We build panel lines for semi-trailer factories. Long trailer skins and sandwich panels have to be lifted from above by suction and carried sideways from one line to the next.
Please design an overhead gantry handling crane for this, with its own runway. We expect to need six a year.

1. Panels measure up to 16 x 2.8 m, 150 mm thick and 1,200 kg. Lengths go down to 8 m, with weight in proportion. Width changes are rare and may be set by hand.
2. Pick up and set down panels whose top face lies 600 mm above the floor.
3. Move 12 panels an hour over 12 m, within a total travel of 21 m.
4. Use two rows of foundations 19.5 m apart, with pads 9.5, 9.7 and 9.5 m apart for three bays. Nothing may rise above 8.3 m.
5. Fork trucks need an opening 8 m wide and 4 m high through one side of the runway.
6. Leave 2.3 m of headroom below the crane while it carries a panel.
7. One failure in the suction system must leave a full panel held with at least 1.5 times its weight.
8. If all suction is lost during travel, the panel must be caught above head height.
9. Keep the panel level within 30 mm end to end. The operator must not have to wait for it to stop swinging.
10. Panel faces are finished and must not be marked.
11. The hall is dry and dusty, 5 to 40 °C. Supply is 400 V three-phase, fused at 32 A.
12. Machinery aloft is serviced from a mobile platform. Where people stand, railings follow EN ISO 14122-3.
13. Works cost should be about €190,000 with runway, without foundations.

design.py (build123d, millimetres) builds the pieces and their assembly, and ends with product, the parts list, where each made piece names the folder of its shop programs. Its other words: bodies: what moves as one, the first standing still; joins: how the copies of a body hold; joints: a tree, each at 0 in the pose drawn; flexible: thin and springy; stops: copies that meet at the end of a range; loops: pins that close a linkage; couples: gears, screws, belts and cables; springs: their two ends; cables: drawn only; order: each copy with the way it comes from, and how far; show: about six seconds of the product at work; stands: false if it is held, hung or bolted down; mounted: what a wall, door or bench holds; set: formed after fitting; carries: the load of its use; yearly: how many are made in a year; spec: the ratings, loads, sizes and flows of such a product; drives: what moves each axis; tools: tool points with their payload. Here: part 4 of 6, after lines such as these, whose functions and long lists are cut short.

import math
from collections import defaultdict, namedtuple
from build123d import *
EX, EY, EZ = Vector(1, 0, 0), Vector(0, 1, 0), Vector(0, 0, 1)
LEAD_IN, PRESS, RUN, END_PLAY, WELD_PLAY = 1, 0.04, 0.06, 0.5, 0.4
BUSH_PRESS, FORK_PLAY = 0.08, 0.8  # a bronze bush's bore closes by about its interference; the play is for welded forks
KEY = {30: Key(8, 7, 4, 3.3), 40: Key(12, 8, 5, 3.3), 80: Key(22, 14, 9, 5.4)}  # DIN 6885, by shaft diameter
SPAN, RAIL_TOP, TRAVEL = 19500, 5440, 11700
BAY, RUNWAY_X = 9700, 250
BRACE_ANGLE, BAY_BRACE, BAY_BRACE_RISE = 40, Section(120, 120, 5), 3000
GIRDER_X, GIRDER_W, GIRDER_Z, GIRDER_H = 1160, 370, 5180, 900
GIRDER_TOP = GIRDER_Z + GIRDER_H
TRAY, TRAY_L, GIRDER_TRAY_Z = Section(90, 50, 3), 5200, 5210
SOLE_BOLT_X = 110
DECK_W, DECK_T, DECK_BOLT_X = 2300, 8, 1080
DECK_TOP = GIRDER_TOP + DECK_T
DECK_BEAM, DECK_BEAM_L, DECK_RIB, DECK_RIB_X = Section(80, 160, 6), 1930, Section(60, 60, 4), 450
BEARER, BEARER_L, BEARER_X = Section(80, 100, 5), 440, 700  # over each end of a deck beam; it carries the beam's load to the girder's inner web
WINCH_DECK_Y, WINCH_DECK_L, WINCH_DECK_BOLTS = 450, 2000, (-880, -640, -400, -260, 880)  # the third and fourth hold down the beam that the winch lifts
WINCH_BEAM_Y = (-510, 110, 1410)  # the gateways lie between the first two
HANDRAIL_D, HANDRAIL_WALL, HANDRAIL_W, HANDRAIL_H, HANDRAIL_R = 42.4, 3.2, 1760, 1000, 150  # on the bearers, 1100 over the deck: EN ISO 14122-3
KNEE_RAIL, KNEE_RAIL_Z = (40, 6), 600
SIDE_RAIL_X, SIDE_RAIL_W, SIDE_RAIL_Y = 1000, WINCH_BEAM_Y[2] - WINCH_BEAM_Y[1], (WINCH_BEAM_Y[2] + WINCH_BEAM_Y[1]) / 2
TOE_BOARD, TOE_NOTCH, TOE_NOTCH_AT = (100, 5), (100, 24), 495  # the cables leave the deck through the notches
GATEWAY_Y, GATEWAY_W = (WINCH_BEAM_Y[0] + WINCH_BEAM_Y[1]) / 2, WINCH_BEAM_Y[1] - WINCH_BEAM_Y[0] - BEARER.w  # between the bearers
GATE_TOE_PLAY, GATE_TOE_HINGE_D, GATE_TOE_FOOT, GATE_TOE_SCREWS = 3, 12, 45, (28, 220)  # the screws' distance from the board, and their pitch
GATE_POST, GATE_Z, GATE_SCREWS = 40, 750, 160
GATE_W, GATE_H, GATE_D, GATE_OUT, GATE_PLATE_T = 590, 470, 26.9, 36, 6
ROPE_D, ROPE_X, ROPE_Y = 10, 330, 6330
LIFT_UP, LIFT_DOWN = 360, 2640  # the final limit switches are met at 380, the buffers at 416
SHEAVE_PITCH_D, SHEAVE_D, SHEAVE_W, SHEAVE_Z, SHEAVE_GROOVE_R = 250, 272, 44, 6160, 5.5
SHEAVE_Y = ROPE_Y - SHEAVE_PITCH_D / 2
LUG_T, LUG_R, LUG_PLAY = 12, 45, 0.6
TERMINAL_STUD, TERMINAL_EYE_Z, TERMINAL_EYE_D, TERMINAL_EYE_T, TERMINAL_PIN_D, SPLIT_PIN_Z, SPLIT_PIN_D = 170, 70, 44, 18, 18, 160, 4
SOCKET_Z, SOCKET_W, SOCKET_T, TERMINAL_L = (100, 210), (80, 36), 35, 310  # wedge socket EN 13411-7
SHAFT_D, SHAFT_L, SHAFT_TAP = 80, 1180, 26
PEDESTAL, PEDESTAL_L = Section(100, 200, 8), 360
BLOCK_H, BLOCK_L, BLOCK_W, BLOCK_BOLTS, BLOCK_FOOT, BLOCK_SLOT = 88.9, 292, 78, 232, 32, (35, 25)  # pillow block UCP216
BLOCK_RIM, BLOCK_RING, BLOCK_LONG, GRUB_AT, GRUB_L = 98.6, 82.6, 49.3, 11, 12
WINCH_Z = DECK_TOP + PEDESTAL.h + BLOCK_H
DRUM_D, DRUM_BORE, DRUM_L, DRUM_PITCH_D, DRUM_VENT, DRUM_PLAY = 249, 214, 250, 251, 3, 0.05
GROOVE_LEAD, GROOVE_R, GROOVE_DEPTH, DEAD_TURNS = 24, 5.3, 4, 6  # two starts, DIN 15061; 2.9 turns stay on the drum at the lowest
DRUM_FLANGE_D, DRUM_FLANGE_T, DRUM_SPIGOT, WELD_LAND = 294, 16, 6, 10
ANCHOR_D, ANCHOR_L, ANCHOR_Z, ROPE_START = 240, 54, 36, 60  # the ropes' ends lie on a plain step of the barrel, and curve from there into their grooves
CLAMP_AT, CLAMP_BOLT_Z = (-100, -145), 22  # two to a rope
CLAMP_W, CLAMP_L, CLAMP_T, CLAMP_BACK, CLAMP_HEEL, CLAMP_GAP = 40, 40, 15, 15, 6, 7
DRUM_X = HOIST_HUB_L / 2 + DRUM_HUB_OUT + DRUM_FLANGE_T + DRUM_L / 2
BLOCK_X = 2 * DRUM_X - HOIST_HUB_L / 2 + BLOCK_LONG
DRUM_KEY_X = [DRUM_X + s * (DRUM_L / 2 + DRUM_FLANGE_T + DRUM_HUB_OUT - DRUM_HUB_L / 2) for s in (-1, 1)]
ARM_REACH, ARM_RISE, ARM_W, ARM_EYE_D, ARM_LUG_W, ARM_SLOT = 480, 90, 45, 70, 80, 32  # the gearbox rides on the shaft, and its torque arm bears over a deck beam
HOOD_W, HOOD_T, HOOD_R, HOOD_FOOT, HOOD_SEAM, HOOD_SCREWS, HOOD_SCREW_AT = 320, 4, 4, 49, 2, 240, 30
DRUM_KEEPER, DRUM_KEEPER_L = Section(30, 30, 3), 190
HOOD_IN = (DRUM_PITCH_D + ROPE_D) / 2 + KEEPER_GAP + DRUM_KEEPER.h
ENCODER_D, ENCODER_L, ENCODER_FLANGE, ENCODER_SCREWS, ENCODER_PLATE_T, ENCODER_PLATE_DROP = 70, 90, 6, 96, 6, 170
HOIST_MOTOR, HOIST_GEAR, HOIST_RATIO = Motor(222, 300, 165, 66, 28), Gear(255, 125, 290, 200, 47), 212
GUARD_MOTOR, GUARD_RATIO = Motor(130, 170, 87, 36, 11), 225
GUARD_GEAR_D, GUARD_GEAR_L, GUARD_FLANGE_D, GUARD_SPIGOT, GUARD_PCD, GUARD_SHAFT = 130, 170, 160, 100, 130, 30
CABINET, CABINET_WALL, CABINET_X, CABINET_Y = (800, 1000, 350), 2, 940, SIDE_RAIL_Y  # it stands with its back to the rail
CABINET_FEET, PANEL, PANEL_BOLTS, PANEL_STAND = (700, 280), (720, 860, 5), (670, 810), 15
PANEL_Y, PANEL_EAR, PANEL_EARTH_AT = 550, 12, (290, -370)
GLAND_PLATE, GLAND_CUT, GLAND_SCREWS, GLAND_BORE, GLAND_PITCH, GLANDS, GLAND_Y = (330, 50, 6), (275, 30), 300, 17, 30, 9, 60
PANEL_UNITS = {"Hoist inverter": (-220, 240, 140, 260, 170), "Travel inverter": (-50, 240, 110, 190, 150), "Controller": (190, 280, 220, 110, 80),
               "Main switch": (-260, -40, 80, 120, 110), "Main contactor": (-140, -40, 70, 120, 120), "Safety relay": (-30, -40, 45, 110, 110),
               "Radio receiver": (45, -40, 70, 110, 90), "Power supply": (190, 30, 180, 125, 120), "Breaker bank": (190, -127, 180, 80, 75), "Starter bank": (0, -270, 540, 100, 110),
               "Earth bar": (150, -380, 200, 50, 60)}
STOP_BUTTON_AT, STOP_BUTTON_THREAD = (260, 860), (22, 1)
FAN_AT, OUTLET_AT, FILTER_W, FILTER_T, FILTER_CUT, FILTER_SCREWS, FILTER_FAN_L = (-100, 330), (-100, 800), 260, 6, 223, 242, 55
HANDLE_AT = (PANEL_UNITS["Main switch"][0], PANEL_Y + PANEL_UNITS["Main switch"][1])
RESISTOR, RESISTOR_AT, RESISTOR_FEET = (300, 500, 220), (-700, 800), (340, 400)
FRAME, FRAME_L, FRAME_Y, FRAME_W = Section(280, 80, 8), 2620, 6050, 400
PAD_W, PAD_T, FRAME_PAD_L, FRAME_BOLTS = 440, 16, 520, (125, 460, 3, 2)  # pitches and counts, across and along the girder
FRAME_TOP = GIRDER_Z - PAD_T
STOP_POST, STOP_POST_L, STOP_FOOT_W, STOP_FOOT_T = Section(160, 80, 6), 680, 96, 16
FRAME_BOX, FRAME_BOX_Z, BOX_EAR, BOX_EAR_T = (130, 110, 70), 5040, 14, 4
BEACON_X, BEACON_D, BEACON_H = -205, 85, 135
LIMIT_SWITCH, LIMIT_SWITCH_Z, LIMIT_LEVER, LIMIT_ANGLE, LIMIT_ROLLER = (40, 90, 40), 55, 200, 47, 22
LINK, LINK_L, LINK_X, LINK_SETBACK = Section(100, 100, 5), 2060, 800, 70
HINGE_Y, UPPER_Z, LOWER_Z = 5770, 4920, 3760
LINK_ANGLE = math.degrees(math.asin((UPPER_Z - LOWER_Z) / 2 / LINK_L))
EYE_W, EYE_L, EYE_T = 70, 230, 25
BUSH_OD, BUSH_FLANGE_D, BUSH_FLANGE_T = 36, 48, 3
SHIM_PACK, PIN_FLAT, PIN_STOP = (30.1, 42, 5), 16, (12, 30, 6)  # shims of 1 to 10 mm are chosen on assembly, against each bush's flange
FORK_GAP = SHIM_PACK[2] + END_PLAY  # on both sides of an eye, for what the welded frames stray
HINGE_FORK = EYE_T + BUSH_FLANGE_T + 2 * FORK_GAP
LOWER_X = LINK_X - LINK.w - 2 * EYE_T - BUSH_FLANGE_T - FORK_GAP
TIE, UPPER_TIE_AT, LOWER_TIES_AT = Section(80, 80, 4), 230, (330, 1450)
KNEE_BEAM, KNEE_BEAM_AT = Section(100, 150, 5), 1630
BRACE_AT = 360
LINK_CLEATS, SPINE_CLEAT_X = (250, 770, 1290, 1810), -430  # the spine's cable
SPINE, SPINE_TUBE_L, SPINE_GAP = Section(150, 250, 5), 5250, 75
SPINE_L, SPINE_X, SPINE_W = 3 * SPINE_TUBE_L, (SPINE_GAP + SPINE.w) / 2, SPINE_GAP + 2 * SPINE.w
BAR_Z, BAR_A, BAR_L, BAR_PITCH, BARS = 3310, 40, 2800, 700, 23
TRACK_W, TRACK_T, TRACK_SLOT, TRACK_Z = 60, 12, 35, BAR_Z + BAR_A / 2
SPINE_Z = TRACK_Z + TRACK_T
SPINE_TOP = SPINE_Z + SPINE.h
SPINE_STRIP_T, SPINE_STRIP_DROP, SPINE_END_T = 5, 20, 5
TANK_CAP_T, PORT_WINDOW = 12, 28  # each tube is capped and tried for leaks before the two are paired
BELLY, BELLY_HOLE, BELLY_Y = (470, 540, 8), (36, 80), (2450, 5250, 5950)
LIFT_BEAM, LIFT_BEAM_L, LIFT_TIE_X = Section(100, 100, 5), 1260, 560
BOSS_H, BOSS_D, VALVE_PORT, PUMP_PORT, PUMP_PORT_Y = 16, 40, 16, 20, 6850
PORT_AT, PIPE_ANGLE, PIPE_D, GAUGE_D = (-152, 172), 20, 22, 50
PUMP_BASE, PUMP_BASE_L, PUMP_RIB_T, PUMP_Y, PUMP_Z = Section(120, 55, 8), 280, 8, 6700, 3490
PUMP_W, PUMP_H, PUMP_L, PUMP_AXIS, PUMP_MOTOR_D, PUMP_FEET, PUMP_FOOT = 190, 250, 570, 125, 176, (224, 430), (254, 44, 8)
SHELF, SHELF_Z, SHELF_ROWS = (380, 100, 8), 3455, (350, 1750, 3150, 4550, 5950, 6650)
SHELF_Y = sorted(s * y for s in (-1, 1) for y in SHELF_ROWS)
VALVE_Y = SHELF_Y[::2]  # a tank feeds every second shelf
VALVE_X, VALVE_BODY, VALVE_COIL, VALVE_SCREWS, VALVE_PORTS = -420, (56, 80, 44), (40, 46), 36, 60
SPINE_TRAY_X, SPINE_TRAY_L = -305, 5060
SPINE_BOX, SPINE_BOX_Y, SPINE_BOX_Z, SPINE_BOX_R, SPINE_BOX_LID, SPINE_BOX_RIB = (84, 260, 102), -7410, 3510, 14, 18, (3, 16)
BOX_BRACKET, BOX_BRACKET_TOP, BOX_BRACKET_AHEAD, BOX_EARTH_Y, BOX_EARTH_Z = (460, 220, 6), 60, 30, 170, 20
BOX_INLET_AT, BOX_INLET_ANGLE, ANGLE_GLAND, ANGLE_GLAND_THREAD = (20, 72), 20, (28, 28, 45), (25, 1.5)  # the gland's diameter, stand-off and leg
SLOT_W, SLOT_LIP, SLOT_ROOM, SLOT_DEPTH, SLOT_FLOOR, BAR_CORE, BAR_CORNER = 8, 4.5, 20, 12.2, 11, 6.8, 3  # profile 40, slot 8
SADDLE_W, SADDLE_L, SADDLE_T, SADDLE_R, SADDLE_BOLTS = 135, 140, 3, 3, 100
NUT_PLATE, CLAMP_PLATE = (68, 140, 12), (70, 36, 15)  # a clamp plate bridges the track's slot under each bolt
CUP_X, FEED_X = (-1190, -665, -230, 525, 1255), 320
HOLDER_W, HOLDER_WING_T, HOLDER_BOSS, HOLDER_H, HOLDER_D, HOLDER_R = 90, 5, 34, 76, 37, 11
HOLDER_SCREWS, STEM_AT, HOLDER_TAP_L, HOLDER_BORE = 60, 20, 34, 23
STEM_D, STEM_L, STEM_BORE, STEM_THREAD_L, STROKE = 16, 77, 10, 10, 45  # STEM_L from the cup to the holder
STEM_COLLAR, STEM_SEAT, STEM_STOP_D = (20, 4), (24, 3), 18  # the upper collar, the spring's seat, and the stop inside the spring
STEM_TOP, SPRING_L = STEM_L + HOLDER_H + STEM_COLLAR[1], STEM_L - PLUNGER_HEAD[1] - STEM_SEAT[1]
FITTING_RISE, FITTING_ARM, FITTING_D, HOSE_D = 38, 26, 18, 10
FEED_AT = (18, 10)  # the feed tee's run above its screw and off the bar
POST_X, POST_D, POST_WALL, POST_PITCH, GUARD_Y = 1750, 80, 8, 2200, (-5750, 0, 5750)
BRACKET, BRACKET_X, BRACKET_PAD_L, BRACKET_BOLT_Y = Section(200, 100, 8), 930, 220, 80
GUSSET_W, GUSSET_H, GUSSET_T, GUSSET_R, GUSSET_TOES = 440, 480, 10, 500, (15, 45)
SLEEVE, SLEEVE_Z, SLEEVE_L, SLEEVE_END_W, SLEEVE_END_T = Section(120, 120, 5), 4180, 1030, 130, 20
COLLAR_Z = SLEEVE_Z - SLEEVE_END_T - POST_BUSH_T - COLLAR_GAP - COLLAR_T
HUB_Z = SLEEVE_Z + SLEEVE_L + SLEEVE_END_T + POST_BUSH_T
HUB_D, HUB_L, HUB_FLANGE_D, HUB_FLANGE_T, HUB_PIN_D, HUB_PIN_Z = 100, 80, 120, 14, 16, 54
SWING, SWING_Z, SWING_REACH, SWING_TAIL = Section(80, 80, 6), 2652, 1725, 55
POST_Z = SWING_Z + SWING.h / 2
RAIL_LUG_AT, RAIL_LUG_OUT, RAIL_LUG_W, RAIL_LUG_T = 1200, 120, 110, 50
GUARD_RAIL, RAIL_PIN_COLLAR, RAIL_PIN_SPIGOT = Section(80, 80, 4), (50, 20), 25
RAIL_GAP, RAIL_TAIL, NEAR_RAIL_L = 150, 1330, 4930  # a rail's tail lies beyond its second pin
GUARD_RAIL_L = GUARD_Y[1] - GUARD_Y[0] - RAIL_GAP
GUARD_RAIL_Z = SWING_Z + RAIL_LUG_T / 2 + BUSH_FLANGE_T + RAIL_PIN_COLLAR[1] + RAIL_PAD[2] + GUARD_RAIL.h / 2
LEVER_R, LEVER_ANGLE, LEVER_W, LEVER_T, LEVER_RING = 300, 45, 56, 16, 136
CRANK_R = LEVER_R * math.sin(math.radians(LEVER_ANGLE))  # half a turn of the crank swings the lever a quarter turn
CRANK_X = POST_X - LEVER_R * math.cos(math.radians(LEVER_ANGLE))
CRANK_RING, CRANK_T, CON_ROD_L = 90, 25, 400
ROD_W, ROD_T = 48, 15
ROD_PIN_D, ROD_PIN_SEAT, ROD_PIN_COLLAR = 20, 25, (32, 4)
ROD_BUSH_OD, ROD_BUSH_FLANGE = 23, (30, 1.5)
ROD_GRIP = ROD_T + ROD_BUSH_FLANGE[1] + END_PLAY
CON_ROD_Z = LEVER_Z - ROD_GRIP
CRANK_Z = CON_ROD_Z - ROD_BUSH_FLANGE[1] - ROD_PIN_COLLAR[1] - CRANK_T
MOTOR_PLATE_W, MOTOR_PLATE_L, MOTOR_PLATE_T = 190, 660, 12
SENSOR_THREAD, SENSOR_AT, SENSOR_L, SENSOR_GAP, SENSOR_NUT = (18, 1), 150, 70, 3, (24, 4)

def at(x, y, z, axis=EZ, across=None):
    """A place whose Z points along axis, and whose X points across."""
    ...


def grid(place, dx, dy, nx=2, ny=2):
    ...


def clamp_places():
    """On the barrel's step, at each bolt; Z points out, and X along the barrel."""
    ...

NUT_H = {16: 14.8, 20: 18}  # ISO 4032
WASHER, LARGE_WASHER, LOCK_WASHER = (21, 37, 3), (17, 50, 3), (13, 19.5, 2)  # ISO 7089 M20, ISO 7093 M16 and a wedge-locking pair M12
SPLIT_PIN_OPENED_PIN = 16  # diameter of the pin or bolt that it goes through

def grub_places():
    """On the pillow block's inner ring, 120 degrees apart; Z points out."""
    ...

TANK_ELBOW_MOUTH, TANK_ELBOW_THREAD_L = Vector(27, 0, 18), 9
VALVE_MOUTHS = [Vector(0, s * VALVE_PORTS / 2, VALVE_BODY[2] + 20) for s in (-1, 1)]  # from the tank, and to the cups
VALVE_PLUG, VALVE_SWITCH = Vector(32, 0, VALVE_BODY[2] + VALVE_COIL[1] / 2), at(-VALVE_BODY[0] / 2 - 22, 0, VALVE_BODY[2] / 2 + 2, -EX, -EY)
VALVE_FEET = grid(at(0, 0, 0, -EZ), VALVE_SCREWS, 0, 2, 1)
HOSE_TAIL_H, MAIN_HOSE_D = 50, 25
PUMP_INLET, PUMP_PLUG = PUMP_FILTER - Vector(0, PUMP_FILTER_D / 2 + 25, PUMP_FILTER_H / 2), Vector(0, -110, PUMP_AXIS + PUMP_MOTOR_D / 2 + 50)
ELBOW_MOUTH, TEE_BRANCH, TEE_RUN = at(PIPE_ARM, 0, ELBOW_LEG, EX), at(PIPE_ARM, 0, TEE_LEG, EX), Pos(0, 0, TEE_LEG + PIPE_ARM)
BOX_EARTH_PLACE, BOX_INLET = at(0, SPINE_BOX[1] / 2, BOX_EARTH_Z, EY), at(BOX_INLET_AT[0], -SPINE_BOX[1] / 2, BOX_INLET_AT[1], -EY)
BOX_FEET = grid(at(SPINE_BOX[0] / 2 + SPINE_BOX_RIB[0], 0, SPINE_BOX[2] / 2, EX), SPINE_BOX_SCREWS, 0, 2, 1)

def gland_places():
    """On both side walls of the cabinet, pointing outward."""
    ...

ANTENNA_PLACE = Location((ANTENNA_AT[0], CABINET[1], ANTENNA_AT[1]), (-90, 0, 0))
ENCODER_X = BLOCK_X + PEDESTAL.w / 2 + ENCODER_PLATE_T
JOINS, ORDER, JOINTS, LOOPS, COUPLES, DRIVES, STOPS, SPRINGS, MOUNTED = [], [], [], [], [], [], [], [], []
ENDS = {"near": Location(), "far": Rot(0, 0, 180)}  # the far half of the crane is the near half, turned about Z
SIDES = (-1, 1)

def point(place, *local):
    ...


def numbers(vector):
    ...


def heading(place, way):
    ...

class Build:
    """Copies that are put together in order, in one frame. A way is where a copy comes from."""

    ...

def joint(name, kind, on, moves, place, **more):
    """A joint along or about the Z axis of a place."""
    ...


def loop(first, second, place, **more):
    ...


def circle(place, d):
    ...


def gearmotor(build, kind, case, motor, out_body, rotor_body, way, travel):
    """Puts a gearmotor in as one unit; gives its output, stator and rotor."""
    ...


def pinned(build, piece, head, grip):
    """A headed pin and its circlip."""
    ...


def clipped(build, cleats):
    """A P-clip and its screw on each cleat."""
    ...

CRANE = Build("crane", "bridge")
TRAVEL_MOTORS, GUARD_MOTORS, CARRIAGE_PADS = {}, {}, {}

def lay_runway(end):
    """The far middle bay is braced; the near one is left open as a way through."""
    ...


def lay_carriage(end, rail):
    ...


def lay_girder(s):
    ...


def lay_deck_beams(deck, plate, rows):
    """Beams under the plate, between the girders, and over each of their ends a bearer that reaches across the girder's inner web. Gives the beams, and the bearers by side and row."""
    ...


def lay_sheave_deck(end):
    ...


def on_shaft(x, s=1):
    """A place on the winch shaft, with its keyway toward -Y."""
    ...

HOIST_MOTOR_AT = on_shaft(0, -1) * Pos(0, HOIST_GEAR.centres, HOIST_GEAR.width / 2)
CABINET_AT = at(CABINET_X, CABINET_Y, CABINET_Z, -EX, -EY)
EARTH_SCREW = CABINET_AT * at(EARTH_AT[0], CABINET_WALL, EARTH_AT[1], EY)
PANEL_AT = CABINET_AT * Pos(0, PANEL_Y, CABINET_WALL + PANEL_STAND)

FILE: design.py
def lay_railing(deck, plate, bearers):
    """Hand rail, knee rail and toe board all round, with a gate on each side for a work platform."""
    foot, knee, out = DECK_TOP + BEARER.h, DECK_TOP + KNEE_RAIL_Z, (HANDRAIL_D + KNEE_RAIL[1]) / 2
    for t, y in zip(SIDES, (WINCH_BEAM_Y[0], WINCH_BEAM_Y[-1])):
        deck.put("End toe board", at(-BEARER_X, y + t * (BEARER.w - 4 * TOE_BOARD[1]) / 2, DECK_TOP + TOE_BOARD[0] / 2, EX, EZ), EZ, 150, weld=[plate])
        rail = deck.put("Handrail", at(0, y, foot), EZ, weld=[bearers[s, y] for s in SIDES])
        deck.put("Knee rail", at(-(HANDRAIL_W + HANDRAIL_D) / 2, y + t * out, knee, EX, EZ), t * EY, weld=[rail])
    for s in SIDES:
        x = s * SIDE_RAIL_X
        deck.put("Side toe board", at(x, SIDE_RAIL_Y, DECK_TOP, s * EX, s * EY), EZ, 150, weld=[plate])
        rail = deck.put("Side rail", at(x, SIDE_RAIL_Y, foot, EZ, EY), EZ, weld=[bearers[s, y] for y in WINCH_BEAM_Y[1:]])
        deck.put("Side knee rail", at(x + s * out, SIDE_RAIL_Y - (SIDE_RAIL_W + HANDRAIL_D) / 2, knee, EY, EZ), s * EX, weld=[rail])
        deck.put("Gate post", at(x, WINCH_BEAM_Y[0], foot), EZ, weld=[bearers[s, WINCH_BEAM_Y[0]]])


def lay_drum(s):
    drum, start = Build(f"drum {(s + 3) // 2}", "drum"), on_shaft(s * DRUM_X - DRUM_L / 2)
    barrel = drum.put("Drum barrel", start)
    for t in SIDES:
        end = Build(f"{drum.name} end {(t + 3) // 2}", "drum", on_shaft(s * DRUM_X + t * DRUM_L / 2, t))
        flange = end.put("Drum flange", Location())
        end.insert("Drum hub", [Pos(0, 0, DRUM_FLANGE_T)], 100, weld=[flange])
        drum.take(end, t * EX, 100)
        JOINS.append([flange, barrel, "weld"])
    for place in clamp_places():
        drum.insert("Rope clamp", [start * place])
        drum.insert("Bolt M12x35", [start * place * Pos(0, 0, CLAMP_GAP + CLAMP_T)])
    return drum, flange


def lay_hood(s, t):
    hood, wall = Build(f"drum hood {(s + 3) // 2}.{(t + 3) // 2}", "bridge"), at(s * DRUM_X, t * HOOD_IN, WINCH_Z, t * EY, -t * EX)
    sheet = hood.put("Drum hood", wall)
    hood.put("Drum keeper", at(s * DRUM_X + (ANCHOR_L - DRUM_KEEPER_L) / 2, t * (HOOD_IN - DRUM_KEEPER.h / 2), WINCH_Z, EX), -t * EY, weld=[sheet])
    CRANE.take(hood, t * EY, 170)
    CRANE.insert("Screw M8x12", grid(at(s * DRUM_X, t * (HOOD_IN + HOOD_SCREW_AT), DECK_TOP + HOOD_T), HOOD_SCREWS, 0, 2, 1))


def lay_winch():
    deck, eye = Build("winch deck", "bridge"), at(0, -ARM_REACH, DECK_TOP + ARM_RISE, EX)
    plate = deck.put("Winch deck", at(0, WINCH_DECK_Y, GIRDER_TOP))
    beams, bearers = lay_deck_beams(deck, plate, WINCH_BEAM_Y)
    deck.put_all("Deck trimmer", [at(s * BLOCK_X, WINCH_BEAM_Y[1] - DECK_BEAM.w / 2, GIRDER_TOP - DECK_BEAM.h / 2, -EY) for s in SIDES], -EZ, 200, weld=[plate, *beams[:2]])
    deck.put_all("Arm lug", [eye * Pos(0, 0, z) for z in (ARM_W / 2, -ARM_W / 2 - LUG_T)], EZ, weld=[plate])
    pedestals = deck.put_all("Pedestal", [at(s * BLOCK_X, PEDESTAL_L / 2, DECK_TOP + PEDESTAL.h / 2, -EY) for s in SIDES], EZ, weld=[plate])
    deck.put("Encoder plate", at(ENCODER_X - ENCODER_PLATE_T, 0, WINCH_Z, EX), EX, 50, weld=pedestals[1:])
    deck.put_all("Cabinet foot", [at(CABINET_X - CABINET[2], CABINET_Y + t * CABINET_FEET[0] / 2, DECK_TOP + PEDESTAL.h / 2, EX) for t in SIDES], EZ, weld=[plate])
    lay_railing(deck, plate, bearers)
    CRANE.take(deck, EZ)
    CRANE.insert("Bolt M10x20", [at(s * DECK_BOLT_X, WINCH_DECK_Y + y, DECK_TOP) for s in SIDES for y in WINCH_DECK_BOLTS])

    winch, seat = Build("winch", "bridge"), KEY[SHAFT_D].shaft - SHAFT_D / 2
    winch.put("Winch shaft", on_shaft(0), body="drum")
    winch.insert("Gear key", [at(0, seat, WINCH_Z, -EY)], body="drum")
    output, stator, rotor = gearmotor(winch, "Hoist", on_shaft(0, -1), HOIST_MOTOR_AT, "drum", "hoist rotor", EX, SHAFT_L)
    winch.insert("Drum key", [at(s * x, seat, WINCH_Z, -EY) for s in SIDES for x in DRUM_KEY_X], body="drum")
    for s in SIDES:
        drum, flange = lay_drum(s)
        winch.take(drum, s * EX, SHAFT_L / 2)
        block = at(s * BLOCK_X, 0, WINCH_Z, s * EX, s * EY)
        ring = block * Pos(0, 0, -BLOCK_LONG)
        winch.unit([("Pillow block inner ring", ring, "drum"), ("Pillow block housing", block)], s * EX)
        for place in grub_places():
            winch.insert("Grub screw", [ring * place], 30, body="drum")
    CRANE.take(winch, [EZ * 400, EY * 150, EZ * HANDRAIL_H])  # its torque arm passes inside the hand rail
    feet = grid(at(0, 0, DECK_TOP + PEDESTAL.h), 2 * BLOCK_X, BLOCK_BOLTS)
    CRANE.insert("Washer M20", [foot * Pos(0, 0, BLOCK_FOOT) for foot in feet])
    CRANE.insert("Bolt M20x70", [foot * Pos(0, 0, BLOCK_FOOT + WASHER[2]) for foot in feet], 90)
    CRANE.insert("Nut M20", [foot * Pos(0, 0, -PEDESTAL.wall) * Rot(180, 0, 0) for foot in feet], 40)
    for piece, turn in (("Bolt M20x100", Location()), ("Nut M20", Rot(180, 0, 0))):
        CRANE.insert("Washer M20", [eye * turn * Pos(0, 0, ARM_W / 2 + LUG_T)])
        CRANE.insert(piece, [eye * turn * Pos(0, 0, ARM_W / 2 + LUG_T + WASHER[2])], 120)
    for s in SIDES:
        for t in SIDES:
            lay_hood(s, t)
        sill = at(s * SIDE_RAIL_X, GATEWAY_Y, DECK_TOP, EZ, s * EX)
        CRANE.put("Gate toe board", sill, EZ)
        CRANE.insert("Screw M6x12", grid(sill * Pos(GATE_TOE_SCREWS[0], 0, TOE_BOARD[1]), 0, GATE_TOE_SCREWS[1], 1, 3))
        hinge = at(s * SIDE_RAIL_X, WINCH_BEAM_Y[0] + GATE_POST / 2, DECK_TOP + BEARER.h + GATE_Z, EY, -s * EX)
        CRANE.put("Gate", hinge, EY, 30)
        CRANE.insert("Screw M8x25", grid(hinge * Pos(0, 0, GATE_PLATE_T), 0, GATE_SCREWS, 1, 2))
    encoder = at(ENCODER_X, 0, WINCH_Z, EX)
    CRANE.unit([("Encoder case", encoder), ("Encoder shaft", encoder, "drum")], EX)
    CRANE.insert("Screw M5x12", grid(encoder * Pos(0, 0, ENCODER_FLANGE), ENCODER_SCREWS, 0, 2, 1))

    rope = math.pi * DRUM_PITCH_D / 360
    joint("winch", "hinge", "bridge", "drum", on_shaft(0), range=[round(-LIFT_UP / rope, 1), round(LIFT_DOWN / rope, 1)])
    joint("lift", "cord", "bridge", "spine", at(0, 0, SHEAVE_Z, -EZ), range=[-LIFT_UP, LIFT_DOWN])
    COUPLES.append({"follows": "lift", "drive": "winch", "ratio": round(rope, 5), "drum": flange})
    COUPLES.append({"follows": "hoist rotor", "drive": "winch", "ratio": -HOIST_RATIO, "between": [rotor, output], "unit": True})
    DRIVES.append({"joint": "winch", "by": [stator, rotor], "rated": 5000, "peak": 8000, "speed": 40, "brake": True})


def lay_cabinet():
    panel = Build("mounting panel", "bridge", PANEL_AT)
    panel.put("Mounting panel", Location())
    for name, (x, y, _, h, _) in PANEL_UNITS.items():
        panel.insert(name, [Pos(x, y, PANEL[2])])
        panel.insert("Screw M5x10", grid(Pos(x, y, PANEL[2] + BOX_EAR_T), 0, h + 2 * PANEL_EAR, 1, 2))
    panel.insert("Screw M6x8", [Pos(*PANEL_EARTH_AT, PANEL[2])])
    CRANE.put("Cabinet", CABINET_AT, EZ, HANDRAIL_H)
    CRANE.insert("Screw M8x12", grid(CABINET_AT * at(0, CABINET_WALL, CABINET[2] / 2, EY), *CABINET_FEET) + [EARTH_SCREW], 30)
    CRANE.insert("Antenna", [CABINET_AT * ANTENNA_PLACE])
    for place in gland_places():
        CRANE.insert("Gland plate", [CABINET_AT * place])
        CRANE.insert("Screw M5x12", grid(CABINET_AT * place * Pos(0, 0, GLAND_PLATE[2]), GLAND_SCREWS, 0, 2, 1))
    CRANE.take(panel, -EX, 400)
    CRANE.insert("Screw M8x16", grid(PANEL_AT * Pos(0, 0, PANEL[2]), *PANEL_BOLTS))
    CRANE.insert("Cabinet door", [CABINET_AT])
    for piece, spot in (("Filter fan", FAN_AT), ("Outlet filter", OUTLET_AT)):
        CRANE.insert(piece, [CABINET_AT * Pos(*spot, CABINET[2] + 20)], 80)
        CRANE.insert("Screw M5x12", grid(CABINET_AT * Pos(*spot, CABINET[2] + 20 + FILTER_T), FILTER_SCREWS, FILTER_SCREWS))
    CRANE.insert("Stop button", [CABINET_AT * Pos(*STOP_BUTTON_AT, CABINET[2] + 20)])
    CRANE.insert("Switch handle", [CABINET_AT * Pos(*HANDLE_AT, CABINET[2] + 20)], CABINET[2])
    CRANE.insert("Braking resistor", [at(*RESISTOR_AT, DECK_TOP)])
    CRANE.insert("Screw M8x12", grid(at(*RESISTOR_AT, DECK_TOP + BOX_EAR_T), *RESISTOR_FEET))


FACE_Y, STOP_POST_Z = -FRAME_Y - FRAME_W / 2, FRAME_TOP - FRAME.w - STOP_POST_L
UPPER_LINK, LOWER_LINK = Pos(0, -HINGE_Y, UPPER_Z) * Rot(-LINK_ANGLE, 0, 0), Pos(0, -HINGE_Y, LOWER_Z) * Rot(LINK_ANGLE, 0, 0)


def fork(s, x, z):
    """The hinge on side s whose eye begins at x; Z points from the eye to its bush's flange."""
    return at(s * x, -HINGE_Y, z, (s if z == UPPER_Z else -s) * EX, EY) * Pos(0, 0, -FORK_GAP)


def lay_forks(build, piece, x, z, way, beam):
    for s in SIDES:
        lugs = build.put_all(piece, [at(point(fork(s, x, z), 0, 0, w).X - LUG_T / 2, -HINGE_Y, z, EX) for w in (-LUG_T / 2, HINGE_FORK + LUG_T / 2)], way, weld=[beam])
        build.insert("Pin stop", [fork(s, x, z) * Pos(-PIN_FLAT - END_PLAY - PIN_STOP[0] / 2, 0, HINGE_FORK + LUG_T)], weld=lugs[1:])


def pin_forks(build, x, z, way):
    for s in SIDES:
        build.put("Shim pack", fork(s, x, z) * Pos(0, 0, HINGE_FORK - SHIM_PACK[2]), way)
        pinned(build, "Hinge pin", fork(s, x, z) * Pos(0, 0, HINGE_FORK + LUG_T), HINGE_FORK + 2 * LUG_T + FORK_PLAY)


def link_cleats(x, up):
    """Along a link's left tube, on the face that is outside the knee."""
    return [at(-x, y, up * LINK.h / 2, up * EZ) for y in LINK_CLEATS]


def lay_cross_frame(end):
    frame, middle = Build(f"{end} cross frame", "bridge", ENDS[end]), FRAME_TOP - FRAME.w / 2
    face = frame.put("Frame face", at(-FRAME_L / 2, FACE_Y, middle, EX, -EZ))
    ends = frame.put_all("Frame end", [at(s * FRAME_L / 2, -FRAME_Y - s * (FRAME_W / 2 - FRAME.h), middle, s * EY, -EZ) for s in SIDES], EY, weld=[face])
    back = frame.put("Frame beam", at(FRAME_L / 2, FACE_Y + FRAME_W, middle, -EX, -EZ), EY, weld=ends)
    frame.put_all("Frame pad", [at(s * GIRDER_X, -FRAME_Y, FRAME_TOP) for s in SIDES], EZ, weld=[face, back])
    lay_forks(frame, "Upper lug", LINK_X + LINK.w / 2, UPPER_Z, EY, back)
    foot = at(0, FACE_Y + STOP_POST.h / 2, STOP_POST_Z - STOP_FOOT_T)
    post = frame.put("Stop post", foot * Pos(0, 0, STOP_FOOT_T), -EZ, weld=[face])
    frame.put("Stop foot", foot, -EZ, weld=[post])
    frame.insert("Buffer", [foot * Rot(180, 0, 0)])
    for piece, place, pitch in (("Junction box", at(0, FACE_Y, FRAME_BOX_Z, -EY), FRAME_BOX[0]), ("Limit switch", at(0, FACE_Y, STOP_POST_Z + LIMIT_SWITCH_Z, -EY), LIMIT_SWITCH[0])):
        frame.insert(piece, [place])
        frame.insert("Screw M6x12", grid(place * Pos(0, 0, BOX_EAR_T), pitch + 2 * BOX_EAR, 0, 2, 1))
    frame.insert("Beacon", [at(BEACON_X, FACE_Y + FRAME.h / 2, FRAME_TOP - FRAME.w, -EZ)])
    CRANE.take(frame, -EZ)
    CRANE.insert("Bolt M12x30", [ENDS[end] * place for s in SIDES for place in grid(at(s * GIRDER_X, -FRAME_Y, FRAME_TOP, -EZ), *FRAME_BOLTS)])


def lay_link(name, frame, x, out, cleats):
    """Two side tubes with caps and eyes. out: 1 if the eyes at the hinge lie outside the tubes, and those at the knee inside."""
    link, tubes, eyes = Build(name, name, frame), [], {}
    ties = [("Upper tie", UPPER_TIE_AT), ("Knee beam", KNEE_BEAM_AT)] if out > 0 else [("Lower tie", y) for y in LOWER_TIES_AT]
    tubes.append(link.put("Link tube", at(-x, LINK_SETBACK, 0, EY)))
    ties = [link.put(piece, at(LINK.w / 2 - x, y, 0, EX), EX, weld=tubes) for piece, y in ties]
    tubes.append(link.put("Link tube", at(x, LINK_SETBACK, 0, EY), EX, weld=ties))
    if out > 0:
        link.put("Link brace", at(x - LINK.w / 2, BRACE_AT, 0, EY.rotate(Axis.Z, BRACE_ANGLE), EX.rotate(Axis.Z, BRACE_ANGLE)), EZ, 150, weld=[tubes[1], ties[1]])
    for s, tube in zip(SIDES, tubes):
        for y, t in ((0, 1), (LINK_L, -1)):
            link.insert("Link cap", [at(s * x, y + t * LINK_SETBACK, 0, -t * EY)], weld=[tube])
            place = at(s * (x + t * out * LINK.w / 2), y, 0, s * t * out * EX, t * EY)
            eyes[s, y] = link.insert("Link eye", [place], weld=[tube])[0], place
    if cleats:
        link.insert("Link cleat", link_cleats(x, out), weld=tubes[:1])
        clipped(link, link_cleats(x, out))
    for (s, y), (eye, place) in eyes.items():
        if out > 0 or y == 0:
            link.insert("Pin bush", [place * Pos(0, 0, EYE_T)], press=[eye])
    return link, eyes


def lay_knee_link(end):
    upper, _ = lay_link(f"{end} upper link", ENDS[end] * UPPER_LINK, LINK_X, 1, end == "near")
    lower, eyes = lay_link(f"{end} lower link", ENDS[end] * LOWER_LINK, LOWER_X, -1, end == "near")
    CRANE.take(upper, -EZ)
    pins = Build("pins", "bridge", ENDS[end])
    pin_forks(pins, LINK_X + LINK.w / 2, UPPER_Z, -EZ)
    CRANE.steps += pins.steps
    CRANE.take(lower, -EZ)
    for s in SIDES:
        eye, place = eyes[s, LINK_L]
        head = lower.frame * place * Rot(180, 0, 0)
        CRANE.put("Shim pack", head * Pos(0, 0, -EYE_T - SHIM_PACK[2]), -EZ, body=lower.body)
        CRANE.insert("Knee pin", [head], 80, body=lower.body, press=[eye])
        CRANE.insert("Circlip 30", [head * Pos(0, 0, -EYE_T - HINGE_FORK) * Rot(180, 0, 0)], 12, body=lower.body)
    joint(f"{end} shoulder", "hinge", "bridge", upper.body, upper.frame * at(0, 0, 0, EX))
    joint(f"{end} knee", "hinge", upper.body, lower.body, upper.frame * at(0, LINK_L, 0, EX))
    loop(lower.body, "spine", lower.frame * at(0, 0, 0, EX))


BAR_Y = [BAR_PITCH * (k - BARS // 2) for k in range(BARS)]
STEM_Z, SPINE_END_AT = BAR_Z - HOLDER_H / 2 - STEM_L, at(0, -SPINE_L / 2, SPINE_Z, -EY)
SPINE_BOX_AT, BOX_BRACKET_AT = Pos(SPINE_TRAY_X, SPINE_BOX_Y, SPINE_BOX_Z), at(SPINE_TRAY_X + TRAY.w / 2, SPINE_BOX_Y, SHELF_Z, EX)
SPINE_EARTH = BOX_BRACKET_AT * at(BOX_EARTH_Y, SPINE_BOX_Z + BOX_EARTH_Z - SHELF_Z, 0, -EZ)
ANGLE_GLAND_AT = SPINE_BOX_AT * BOX_INLET * Rot(0, 0, -BOX_INLET_ANGLE)
VALVES = [Pos(VALVE_X, y, SHELF_Z) for y in SHELF_Y]
TANK_ELBOWS = [at(SIDES[zone % 2] * SPINE_X, y, SPINE_TOP + BOSS_H, EZ, Vector(VALVE_X - SIDES[zone % 2] * SPINE_X, -VALVE_PORTS, 0)) for zone, y in enumerate(SHELF_Y)]
PUMPS = [Pos((SPINE_W + PUMP_BASE_L) / 2, s * PUMP_Y, PUMP_Z) * turn for s, turn in zip(SIDES, ENDS.values())]
HOSE_TAILS = [Pos(-s * SPINE_X, s * PUMP_PORT_Y, SPINE_TOP + BOSS_H) for s in SIDES]
PORT_ELBOW = SPINE_END_AT * Pos(*PORT_AT, TANK_CAP_T) * Rot(0, 0, PIPE_ANGLE)
VENT_TEE = PORT_ELBOW * ELBOW_MOUTH * Rot(0, 0, 90)
GAUGE_TEE = VENT_TEE * TEE_RUN * Rot(0, 0, 90)
GAUGE_ELBOW, TANK_SWITCH = GAUGE_TEE * TEE_BRANCH * Rot(0, 0, 180), GAUGE_TEE * TEE_RUN * Rot(0, 0, 90)
SPINE_CLEAT = at(SPINE_CLEAT_X, LIFT_BEAM.w / 2 - HINGE_Y, SPINE_TOP + LIFT_BEAM.h / 2, EY, EZ)


def lay_terminal(build, top):
    """The nuts level the spine. The load hangs on two that are locked against each other, with a split pin under them."""
    under = top * Pos(0, 0, -LIFT_BEAM.h) * Rot(180, 0, 0)
    build.insert("Large washer", [top])
    build.insert("Nut M16", [top * Pos(0, 0, LARGE_WASHER[2])])
    rod, _ = build.unit([("Rope terminal", top), ("Wedge socket", top)], EZ, TERMINAL_STUD + 30)
    build.insert("Large washer", [under], 80)
    for k in range(2):
        build.insert("Nut M16", [under * Pos(0, 0, LARGE_WASHER[2] + k * NUT_H[16])], 80)
    pin = build.put("Split pin", top * at(SPLIT_PIN_OPENED_PIN / 2, 0, -SPLIT_PIN_Z, EX), EX, 40)
    JOINS.append([pin, rod, "stake"])


def lay_gauge_pipes(build):
    """A tank's vent valve, gauge and vacuum switch are piped up on the bench, and screw into its one port together."""
    pipes = Build(f"{build.name} gauge pipes", "spine", build.frame)
    pipes.put("Pipe elbow", PORT_ELBOW)
    for piece, place in (("Pipe tee", VENT_TEE), ("Pipe tee", GAUGE_TEE), ("Pipe elbow", GAUGE_ELBOW), ("Vacuum switch", TANK_SWITCH),
                         ("Vent valve", VENT_TEE * TEE_BRANCH * Rot(0, 0, 90)), ("Vacuum gauge", GAUGE_ELBOW * ELBOW_MOUTH * Rot(0, 0, 180 - PIPE_ANGLE))):
        pipes.insert(piece, [place], 20)
    build.take(pipes, -EY, 30)


def lay_spine():
    spine, tanks, caps = Build("spine", "spine"), [], []
    for turn in ENDS.values():
        tank, tubes = Build(f"tank {len(tanks) + 1}", "spine", turn), []
        for k, piece in enumerate(("Spine tube", "Spine middle tube", "Spine pump tube"), -1):
            place = at(-SPINE_X, SPINE_TUBE_L * (k + 0.5), SPINE_Z + SPINE.h / 2, -EY)
            tubes.append(tank.put(piece, place, EY if tubes else None, weld=tubes[-1:]))  # butt welds, airtight
            tank.insert("Valve boss", [at(-SPINE_X, y, SPINE_TOP) for y in VALVE_Y if round(y / SPINE_TUBE_L) == k], weld=tubes[-1:])
        tank.insert("Pump boss", [at(-SPINE_X, PUMP_PORT_Y, SPINE_TOP)], weld=tubes[-1:])
        caps += [tank.insert(piece, [at(-SPINE_X, t * SPINE_L / 2, SPINE_Z + SPINE.h / 2, t * EY)], weld=[tube])[0] for piece, t, tube in (("Port cap", -1, tubes[0]), ("Tank cap", 1, tubes[2]))]
        track = tank.put("Track strip", at(-(TRACK_SLOT + TRACK_W) / 2, 0, TRACK_Z, EZ, EY), -EZ, weld=tubes)
        spine.take(tank, EX if tanks else None)
        tanks.append((tubes, track))
    (left, right), tracks = zip(*tanks)
    spine.put("Spine strip", at(0, 0, SPINE_TOP - SPINE_STRIP_DROP, EZ, EY), EZ, weld=left + right)
    spine.put_all("Belly plate", [at(0, s * y, TRACK_Z - BELLY[2]) for s in SIDES for y in BELLY_Y], -EZ, weld=tracks)
    for pump, tube in zip(PUMPS, (right[2], right[0])):
        for turn in ENDS.values():
            place = pump * turn * at(-PUMP_BASE_L / 2, (PUMP_BASE.h - PUMP_FEET[1]) / 2, -PUMP_BASE.w / 2, EX, EZ)
            base = spine.put("Pump base", place, EX, weld=[tube])
            spine.put("Pump rib", place * Pos(0, PUMP_BASE.wall, (PUMP_BASE_L - PUMP_RIB_T) / 2), heading(place, EY), weld=[base])
    shelves = {y: spine.put("Shelf", Pos(-SPINE_W / 2, y, SHELF_Z - SHELF[2]), -EX, weld=[left[1 + round(y / SPINE_TUBE_L)]]) for y in SHELF_Y}
    trays = [spine.put("Spine tray", at(SPINE_TRAY_X, SPINE_TRAY_L * (k + 0.5), SHELF_Z, -EY), EZ, weld=[shelves[y] for y in SHELF_Y if round(y / SPINE_TRAY_L) == k]) for k in (-1, 0, 1)]
    spine.put("Box bracket", BOX_BRACKET_AT, EZ, weld=trays[:1])
    for (end, turn), tubes, lids in zip(ENDS.items(), ([left[0], right[2]], [right[0], left[2]]), (caps[::3], caps[1:3])):
        half, z = Build(end, "spine", turn), SPINE_TOP + LIFT_BEAM.h / 2
        half.insert("Spine end", [SPINE_END_AT * Pos(0, 0, TANK_CAP_T)], weld=lids)
        beams = [half.put(piece, at(-LIFT_BEAM_L / 2, -y, z, EX), EZ, weld=tubes) for piece, y in (("Lifting beam", ROPE_Y), ("Hinge beam", HINGE_Y))]
        half.insert("Rope sleeve", [at(s * ROPE_X, -ROPE_Y, SPINE_TOP) for s in SIDES], 120, weld=beams[:1])
        half.put_all("Lifting tie", [at(k * LIFT_TIE_X, LIFT_BEAM.w / 2 - ROPE_Y, z, EY) for k in (-1, 0, 1)], EZ, 150, weld=beams)
        lay_forks(half, "Lower lug", LOWER_X - LINK.w / 2, LOWER_Z, EZ, beams[1])
        if end == "near":
            half.insert("Link cleat", [SPINE_CLEAT], weld=beams[1:])
        spine.steps += half.steps
    for end, turn in ENDS.items():
        half = Build(end, "spine", turn)
        lay_gauge_pipes(half)
        for s in SIDES:
            lay_terminal(half, at(s * ROPE_X, -ROPE_Y, SPINE_TOP + LIFT_BEAM.h))
        spine.steps += half.steps
    clipped(spine, [SPINE_CLEAT])
    spine.insert("Vacuum pump", PUMPS)
    spine.insert("Screw M8x25", [foot for pump in PUMPS for foot in grid(pump * Pos(0, 0, PUMP_FOOT[2]), *PUMP_FEET)], 30)
    spine.insert("Hose tail", HOSE_TAILS)
    spine.insert("Tank elbow", TANK_ELBOWS, 30)
    spine.insert("Zone valve", VALVES, 30)
    spine.insert("Screw M6x16", [valve * foot * Pos(0, 0, SHELF[2]) for valve in VALVES for foot in VALVE_FEET], 30)
    spine.insert("Vacuum switch", [valve * VALVE_SWITCH for valve in VALVES], 30)
    spine.insert("Screw M6x8", [SPINE_EARTH], 20)
    spine.insert("Spine junction box", [SPINE_BOX_AT])
    spine.insert("Screw M6x16", [SPINE_BOX_AT * foot * Pos(0, 0, BOX_BRACKET[2]) for foot in BOX_FEET], 20)
    spine.insert("Screw M6x8", [SPINE_BOX_AT * BOX_EARTH_PLACE], 20)
    spine.insert("Angle gland", [ANGLE_GLAND_AT], 20)
    lay_cups(spine)
    CRANE.take(spine, -EZ, 400)
    for turn in ENDS.values():
        pins = Build("pins", "spine", turn)
        pin_forks(pins, LOWER_X - LINK.w / 2, LOWER_Z, EZ)
        CRANE.steps += pins.steps


def stem_body(bar, cup):
    return f"stem {bar + 1}.{cup + 1}"


def fitting_of(bar, cup):
    """A zone is two bars: the hose runs along the first, loops round both ends and stops on the second. Gives the fitting and where its first arm points."""
    if bar % 2 and cup in (2, 3):
        return "Hose elbow", -EX if cup == 2 else EX
    if bar == BARS - 1 and cup in (0, 4):
        return "Hose elbow", EX if cup == 0 else -EX
    return "Hose tee", -EY if cup == 2 else EX


def stem_foot(bar, cup):
    return Vector(CUP_X[cup], BAR_Y[bar] - BAR_A / 2 - STEM_AT, STEM_Z)


def bar_face(bar, x):
    return at(x, BAR_Y[bar] - BAR_A / 2, BAR_Z, -EY)

def lay_cups(spine):
    for y in sorted(BAR_Y, key=abs):
        spine.put("Nut plate", at(0, y + END_PLAY, SPINE_Z), EY if y > 0 else -EY, SPINE_L / 2 - abs(y) + NUT_PLATE[1])
    for bar, y in enumerate(BAR_Y):
        row, cups = Build(f"crossbar {bar + 1}", "spine"), range(len(CUP_X))
        profile = row.put("Crossbar", at(-BAR_L / 2, y, BAR_Z, EX))
        feeds = [bar_face(bar, FEED_X)] * (1 - bar % 2)
        screws = [place for x in CUP_X for place in grid(bar_face(bar, x), HOLDER_SCREWS, 0, 2, 1)] + feeds
        nuts = [("Double slot nut", x) for x in CUP_X] + [("Slot nut", 0)] + [("Slot nut", FEED_X)] * len(feeds)
        for piece, x in sorted(nuts, key=lambda nut: abs(nut[1])):  # each slides in from the nearer end
            row.put(piece, bar_face(bar, x) * Pos(0, 0, -SLOT_LIP), EX if x > 0 else -EX, BAR_L / 2 - abs(x) + HOLDER_W)
        for s in SIDES:
            row.insert("Bar cap", [at(s * BAR_L / 2, y, BAR_Z, s * EX)], 20, press=[profile])
        row.put("Saddle", at(0, y + END_PLAY, BAR_Z - BAR_A / 2 - SADDLE_T, EZ, EY), -EZ)  # one wall lies on the bar
        row.insert("Screw M6x14", [bar_face(bar, 0) * Pos(0, 0, SADDLE_T)], 30)
        row.insert("Cup holder", [bar_face(bar, x) for x in CUP_X])
        if feeds:
            row.insert("Feed tee", feeds)
        row.insert("Screw M6x16", [place * Pos(0, 0, HOLDER_WING_T) for place in screws], 30)
        for k in cups:
            name, foot = stem_body(bar, k), Pos(stem_foot(bar, k))
            seat = foot * Pos(0, 0, STEM_SEAT[1])
            sleeve, stem, spring = row.unit([("Plunger sleeve", foot * Pos(0, 0, STEM_L)), ("Cup stem", foot, name), ("Cup spring", seat, name)], -EZ, 100)
            SPRINGS.append({"copy": spring, "from": [name, numbers(seat.position)], "to": ["spine", numbers(point(seat, 0, 0, SPRING_L))]})
            joint(name, "slide", "spine", name, foot * Pos(0, 0, STEM_L + HOLDER_H / 2), range=[0, STROKE])
            STOPS.extend({"joint": name, "at": end, "between": [stem, sleeve]} for end in (0, STROKE))
        row.unit([("Suction cup", Pos(stem_foot(bar, k)), stem_body(bar, k)) for k in cups], -EZ, 30)
        row.unit([(fitting_of(bar, k)[0], at(*stem_foot(bar, k) + EZ * STEM_TOP, EZ, fitting_of(bar, k)[1]), stem_body(bar, k)) for k in cups], EZ, 30)
        spine.take(row, -EZ, 150)
    wings = [place for y in BAR_Y for place in grid(at(0, y + END_PLAY, TRACK_Z - SADDLE_T, -EZ), 0, SADDLE_BOLTS, 1, 2)]
    for piece, z in (("Clamp plate", 0), ("Lock washer", CLAMP_PLATE[2]), ("Bolt M12x45", CLAMP_PLATE[2] + LOCK_WASHER[2])):
        spine.insert(piece, [wing * Pos(0, 0, z) for wing in wings])


def lay_bracket(name, s, y, driven):
    bracket, root, middle = Build(name, "bridge", Pos(0, y, 0)), POST_X - SLEEVE.w / 2, FRAME_TOP - BRACKET.w / 2
    beam = bracket.put("Bracket beam", at(root if s > 0 else -BRACKET_X, BRACKET.h / 2, middle, -EX, -EZ))
    bracket.put("Bracket rib", at(s * GIRDER_X + BRACKET.wall / 2, BRACKET.h / 2 - BRACKET.wall, middle, -EX, -EZ), -EY, weld=[beam])
    bracket.put("Bracket pad", at(s * GIRDER_X, 0, FRAME_TOP), EZ, weld=[beam])
    sleeve = bracket.put("Sleeve", at(s * POST_X, 0, SLEEVE_Z), s * EX, weld=[beam])
    bracket.put("Gusset", at(s * root, s * GUSSET_T / 2, FRAME_TOP - BRACKET.w, -s * EY, -s * EX), -EY, weld=[beam, sleeve])
    if driven:
        bracket.put("Motor plate", at(s * CRANK_X, CON_ROD_L, FRAME_TOP), EZ, weld=[beam])
    mouths = [at(s * POST_X, 0, SLEEVE_Z, -EZ), at(s * POST_X, 0, SLEEVE_Z + SLEEVE_L)]
    ends = [bracket.insert("Sleeve end", [mouth], weld=[sleeve]) for mouth in mouths]
    for mouth, end in zip(mouths, ends):
        bracket.insert("Post bush", [mouth * Pos(0, 0, SLEEVE_END_T)], press=end)
    CRANE.take(bracket, -EZ, 200)
    CRANE.insert("Bolt M12x30", grid(at(s * GIRDER_X, y, FRAME_TOP, -EZ), 2 * SOLE_BOLT_X, 2 * BRACKET_BOLT_Y))


def lay_post(name, s, y, pin):
    """A post with its swing arm and lever; gives the places of the rail's pin and of the lever's."""
    lean = Vector(s * (CRANK_X - POST_X), -CRANK_R, 0).normalized()
    post, hub_at = Build(name, name), at(s * POST_X, y, HUB_Z, EZ, lean)
    arm = post.put("Swing arm", at(s * POST_X, y + SWING_TAIL, SWING_Z, -EY))
    tube = post.put("Guard post", hub_at * Pos(0, 0, POST_Z - HUB_Z), EZ, weld=[arm])
    for reach, way in ((SWING_TAIL, EY), (-SWING_REACH, -EY)):
        post.insert("Guard cap", [at(s * POST_X, y + reach, SWING_Z, way)], weld=[arm])
    eye = at(s * (POST_X - RAIL_LUG_OUT), y - RAIL_LUG_AT, SWING_Z, EZ, s * EX)
    lug = post.put("Rail lug", eye * Pos(0, 0, -RAIL_LUG_T / 2), -s * EX, weld=[arm])
    post.put("Post collar", at(s * POST_X, y, COLLAR_Z), EZ, HUB_Z + HUB_L - COLLAR_Z + 20, weld=[tube])
    post.insert("Rail bush", [eye * Pos(0, 0, RAIL_LUG_T / 2)], 80, press=[lug])
    CRANE.take(post, -EZ, HUB_Z + HUB_L - SLEEVE_Z + 50)
    lever, tip = Build(f"{name} lever", name), hub_at * Pos(LEVER_R, 0, HUB_FLANGE_T + LEVER_T)
    hub = lever.put("Lever hub", hub_at)
    plate = lever.insert("Lever", [hub_at * Pos(0, 0, HUB_FLANGE_T)], weld=[hub])
    lever.insert(pin, [tip], press=plate)
    CRANE.take(lever, EZ, 120)
    CRANE.insert("Cross pin", [hub_at * Pos(0, HUB_D / 2, HUB_PIN_Z) * Rot(90, 0, 0)], 120, body=name, press=[hub, tube])
    CRANE.insert("Post plug", [hub_at * Pos(0, 0, HUB_L)], 30, body=name, press=[tube])
    joint(name, "hinge", "bridge", name, at(s * POST_X, y, HUB_Z, -s * EZ))
    return eye * Pos(0, 0, RAIL_LUG_T / 2 + BUSH_FLANGE_T), tip


def lay_guard(s, y):
    name = f"{'left' if s < 0 else 'right'} guard {GUARD_Y.index(y) + 1}"
    first, second, rail_body, tie_body, rod_body, crank_body = (f"{name} {part}" for part in ("post 1", "post 2", "rail", "tie rod", "rod", "crank"))
    spots = [(first, y - POST_PITCH / 2, "Rod pin"), (second, y + POST_PITCH / 2, "Double pin")]
    for post, v, _ in spots:
        lay_bracket(f"{post} bracket", s, v, post == second)

    x, v, rise = s * CRANK_X, y + POST_PITCH / 2 - CRANK_R, ROD_PIN_COLLAR[1]  # the driven lever's pin
    axle, pin_at = at(x, v + CRANK_R + CON_ROD_L, CRANK_Z, EZ, -EY), at(x, v + CON_ROD_L, CRANK_Z + CRANK_T)
    case = at(x, axle.position.Y, FRAME_TOP, -EZ, -EY)
    GUARD_MOTORS[s, y] = motor = case * Pos(0, 0, GUARD_GEAR_L) * Rot(0, 0, 90 - 90 * s)  # its terminal box faces the girder
    output, stator, rotor = gearmotor(CRANE, "Guard", case, motor, crank_body, f"{name} rotor", -EZ, 120)
    CRANE.insert("Screw M8x25", circle(at(x, axle.position.Y, FRAME_TOP + MOTOR_PLATE_T), GUARD_PCD))
    crank = Build(crank_body, crank_body)
    hub = crank.put("Crank hub", axle)
    web = crank.insert("Crank", [axle], weld=[hub])
    crank.insert("Rod pin", [pin_at], press=web)
    CRANE.take(crank, EZ, 100)
    CRANE.insert("Circlip 30", [axle * Pos(0, 0, CRANK_T)], 12, body=crank_body)
    CRANE.put_all("Guard sensor", grid(axle * Pos(0, 0, -SENSOR_GAP), 2 * SENSOR_AT, 0, 2, 1), -EZ)

    rod = Build(rod_body, rod_body)
    bar = rod.put("Connecting rod", at(x, v, CON_ROD_Z, EZ, EY))
    for place in (at(x, v, CON_ROD_Z + ROD_T), at(x, v + CON_ROD_L, CON_ROD_Z, -EZ)):
        rod.insert("Rod bush", [place], press=[bar])
    CRANE.take(rod, EZ, 80)
    CRANE.insert("Circlip 20", [pin_at * Pos(0, 0, rise + ROD_GRIP)], 12, body=crank_body)
    eyes, tips = zip(*[lay_post(post, s, u, pin) for post, u, pin in spots])
    CRANE.insert("Circlip 20", [at(x, v, CON_ROD_Z, -EZ)], 12, body=second)

    tie, low = Build(tie_body, tie_body), tips[1].position.Z + rise + ROD_BUSH_FLANGE[1]
    bar = tie.put("Tie rod", at(x, v, low, EZ, -EY))
    tie.insert("Rod bush", [at(x, u, low, -EZ) for u in (v, v - POST_PITCH)], press=[bar])
    CRANE.take(tie, EZ, 80)
    for (post, _, _), tip in zip(spots, tips):
        CRANE.insert("Circlip 20", [tip * Pos(0, 0, rise + ROD_GRIP)], 12, body=post)

    rail, x, tail = Build(rail_body, rail_body), s * (POST_X - RAIL_LUG_OUT), eyes[1].position.Y + RAIL_TAIL
    piece, length = ("Near guard rail", NEAR_RAIL_L) if y == GUARD_Y[0] else ("Guard rail", GUARD_RAIL_L)
    tube = rail.put(piece, at(x, tail, GUARD_RAIL_Z, -EY))
    for v, way in ((tail - length, -EY), (tail, EY)):
        rail.insert("Guard cap", [at(x, v, GUARD_RAIL_Z, way)], weld=[tube])
    for eye in eyes:
        pad = rail.put("Rail pad", Pos(point(eye, 0, 0, RAIL_PIN_COLLAR[1])), -EZ, weld=[tube])
        rail.put("Rail pin", eye, -EZ, weld=[pad])
    CRANE.take(rail, EZ, 120)
    CRANE.insert("Circlip 30", [eye * Pos(0, 0, -RAIL_LUG_T - BUSH_FLANGE_T - FORK_PLAY) * Rot(180, 0, 0) for eye in eyes], 12, body=rail_body)

    joint(name, "hinge", "bridge", crank_body, at(*axle.position, s * EZ), range=[0, 180])
    for body, on, place, other, closing in ((rod_body, crank_body, pin_at, second, tips[1]), (tie_body, second, tips[1], first, tips[0]), (rail_body, second, eyes[1], first, eyes[0])):
        joint(body, "hinge", on, body, place)
        loop(body, other, closing)
    COUPLES.append({"follows": f"{name} rotor", "drive": name, "ratio": -s * GUARD_RATIO, "between": [rotor, output], "unit": True})
    DRIVES.append({"joint": name, "by": [stator, rotor], "rated": 250, "peak": 450, "speed": 36, "brake": True})
    return name


joint("travel", "slide", "runway", "bridge", at(0, -SPAN / 2, RAIL_TOP, EX), range=[RUNWAY_X - TRAVEL, RUNWAY_X + TRAVEL])
for end_name, middle_rail in [(end, lay_runway(end)) for end in ENDS]:
    lay_carriage(end_name, middle_rail)
for girder_side in SIDES:
    lay_girder(girder_side)
lay_winch()
lay_cabinet()
for end_name in ENDS:
    lay_sheave_deck(end_name)
    lay_cross_frame(end_name)
    lay_knee_link(end_name)
lay_spine()
GUARDS = [lay_guard(s, y) for s in SIDES for y in GUARD_Y]

# ---------------------------------------------------------------- ropes, hoses and cables


EARTH_WIRE = "#9bbf2a plastic"


def through(d, finish, *stops):
    """A line through stops of (body, point, direction)."""
    return {"d": d, "finish": finish, "through": [[body, numbers(p), numbers(Vector(way).normalized())] for body, p, way in stops]}


def rounded(body, radius, *corners):
    """Stops along straights from corner to corner, with each corner rounded."""
    corners = [Vector(c) for c in corners]
    ways = [(b - a).normalized() for a, b in zip(corners, corners[1:])]
    stops = [(body, corners[0], ways[0])]
    for k, (before, after) in enumerate(zip(ways, ways[1:]), 1):
        room = min((corners[k] - corners[k - 1]).length * (0.49 if k > 1 else 0.98), (corners[k + 1] - corners[k]).length * (0.49 if k < len(ways) - 1 else 0.98))
        reach = min(radius * math.tan(math.radians(before.get_angle(after)) / 2), room)
        stops += [(body, corners[k] - before * reach, before), (body, corners[k] + after * reach, after)] * (reach > 0.5)
    return stops + [(body, corners[-1], ways[-1])]


def cable(d, body, *corners, finish="black rubber"):
    return through(d, finish, *rounded(body, 5 * d, *corners))


def ropes():
    """Each drum winds two ropes side by side: the near one leaves its top, the far one its bottom."""
    r, lines = DRUM_PITCH_D / 2, []
    for s in SIDES:
        barrel = on_shaft(s * DRUM_X - DRUM_L / 2)
        for turn, t in ((0, 1), (180, -1)):
            start = barrel * Rot(0, 0, turn)
            tail = [start * Rot(0, 0, a) * Pos((ANCHOR_D + ROPE_D) / 2, 0, ANCHOR_Z) for a in (CLAMP_AT[1] - 20, CLAMP_AT[1], CLAMP_AT[0], CLAMP_AT[0] + 15)]
            bend = start * Rot(0, 0, -40) * Pos(r, 0, (ANCHOR_Z + ROPE_START) / 2)
            wraps = [start * Rot(0, 0, a) * Pos(r, 0, ROPE_START + GROOVE_LEAD * a / 360) for a in range(0, 360 * DEAD_TURNS + 91, 45)]
            lines.append(through(ROPE_D, "steel", *[("drum", w.position, heading(w, EY)) for w in tail], ("drum", bend.position, heading(bend, Vector(0, 5, 1))),
                                 *[("drum", w.position, heading(w, Vector(0, 2 * math.pi * r, GROOVE_LEAD))) for w in wraps]))
            crown, hook = Vector(s * ROPE_X, t * SHEAVE_Y, SHEAVE_Z + SHEAVE_PITCH_D / 2), Vector(s * ROPE_X, t * ROPE_Y, SPINE_TOP + LIFT_BEAM.h + TERMINAL_L)
            lines.append(through(ROPE_D, "dark grey steel", ("bridge", wraps[-1].position, crown - wraps[-1].position), ("bridge", crown, t * EY),
                                 ("bridge", crown + Vector(0, t * math.sqrt(0.5), math.sqrt(0.5) - 1) * SHEAVE_PITCH_D / 2, t * EY - EZ),
                                 ("bridge", Vector(hook.X, hook.Y, SHEAVE_Z), -EZ), ("spine", hook, -EZ)))
    return lines


def hoses():
    lines, blue = [], "#2456c8 plastic"

    def mouth(bar, cup, way, leaving=True):
        return stem_body(bar, cup), stem_foot(bar, cup) + EZ * (STEM_TOP + FITTING_RISE) + way * FITTING_ARM, way if leaving else -way

    def span(first, last, *bows):
        """From mouth to mouth, bowed so that each stem can move by itself; a bow is an offset from the middle, and a direction."""
        lines.append(through(HOSE_D, blue, first, *[("spine", (first[1] + last[1]) / 2 + Vector(offset), way) for offset, way in bows], last))

    for bar in range(BARS):
        span(mouth(bar, 0, EX), mouth(bar, 1, -EX, False), ((0, 0, 45), EX))
        span(mouth(bar, 3, EX), mouth(bar, 4, -EX, False), ((0, 0, 45), EX))
        if bar % 2:
            span(mouth(bar, 1, EX), mouth(bar, 2, -EX, False), ((0, 0, 40), EX))
            for cup, out in ((0, -EX), (4, EX)):
                span(mouth(bar - 1, cup, out), mouth(bar, cup, out, False), (out * 120 - EZ * 20, EY))
            continue
        tee = point(bar_face(bar, FEED_X), 0, *FEED_AT)
        span(mouth(bar, 1, EX), mouth(bar, 2, EY, False), ((110, 110, 10), EX))
        foot = stem_foot(bar, 2)
        lines.append(through(HOSE_D, blue, mouth(bar, 2, -EY), ("spine", Vector(foot.X - 25, foot.Y - 100, BAR_Z + 20), -EZ),
                             ("spine", Vector(foot.X + 30, foot.Y - 90, BAR_Z - 35), (1, 0.2, 0)), ("spine", Vector(SPINE_W / 2, foot.Y - 20, BAR_Z - 20), (1, 0.2, 0.1)), ("spine", tee - EX * FITTING_ARM, EX)))
        span(("spine", tee + EX * FITTING_ARM, EX), mouth(bar, 3, -EX, False), ((0, -35, 10), (1, 0, 0.7)))
        lines += zone_hoses(bar // 2, tee + EZ * FITTING_ARM)
    for pump, tail in zip(PUMPS, HOSE_TAILS):
        inlet, tail = point(pump, PUMP_INLET), point(tail, 0, 0, HOSE_TAIL_H)
        lines.append(cable(MAIN_HOSE_D, "spine", inlet, (inlet.X, tail.Y, inlet.Z), (tail.X, tail.Y, inlet.Z), tail))
    return lines


def zone_hoses(zone, tee):
    """From a tank to the zone's valve, and from there over the spine and down to the feed tee."""
    inlet, outlet = (point(VALVES[zone], mouth) for mouth in VALVE_MOUTHS)
    tank, in_frame = point(TANK_ELBOWS[zone], TANK_ELBOW_MOUTH), HINGE_Y < abs(SHELF_Y[zone]) < ROPE_Y
    over, side, lane = SPINE_TOP + (LIFT_BEAM.h + 15 if in_frame else 60), SPINE_W / 2 + 30, SPINE_TOP - 130  # in a lifting frame, over its middle tie
    supply = [(LIFT_BEAM.w / 2 + 15, tank.Y - 10, over), (inlet.X, inlet.Y, over)] if in_frame and tank.X > 0 else [(inlet.X, inlet.Y, tank.Z)]
    down, along = outlet.Y, []
    if abs(down) > ROPE_Y:  # along the spine's top, past the pump
        down = math.copysign(PUMP_Y + PUMP_L, tee.Y)
        along = [(0, outlet.Y, over), (0, down, over)]
    return [cable(HOSE_D, "spine", tank, *supply, inlet),
            cable(HOSE_D, "spine", outlet, (outlet.X, outlet.Y, over), *along, (side, down, over), (side, down, lane), (tee.X, tee.Y, lane), tee)]
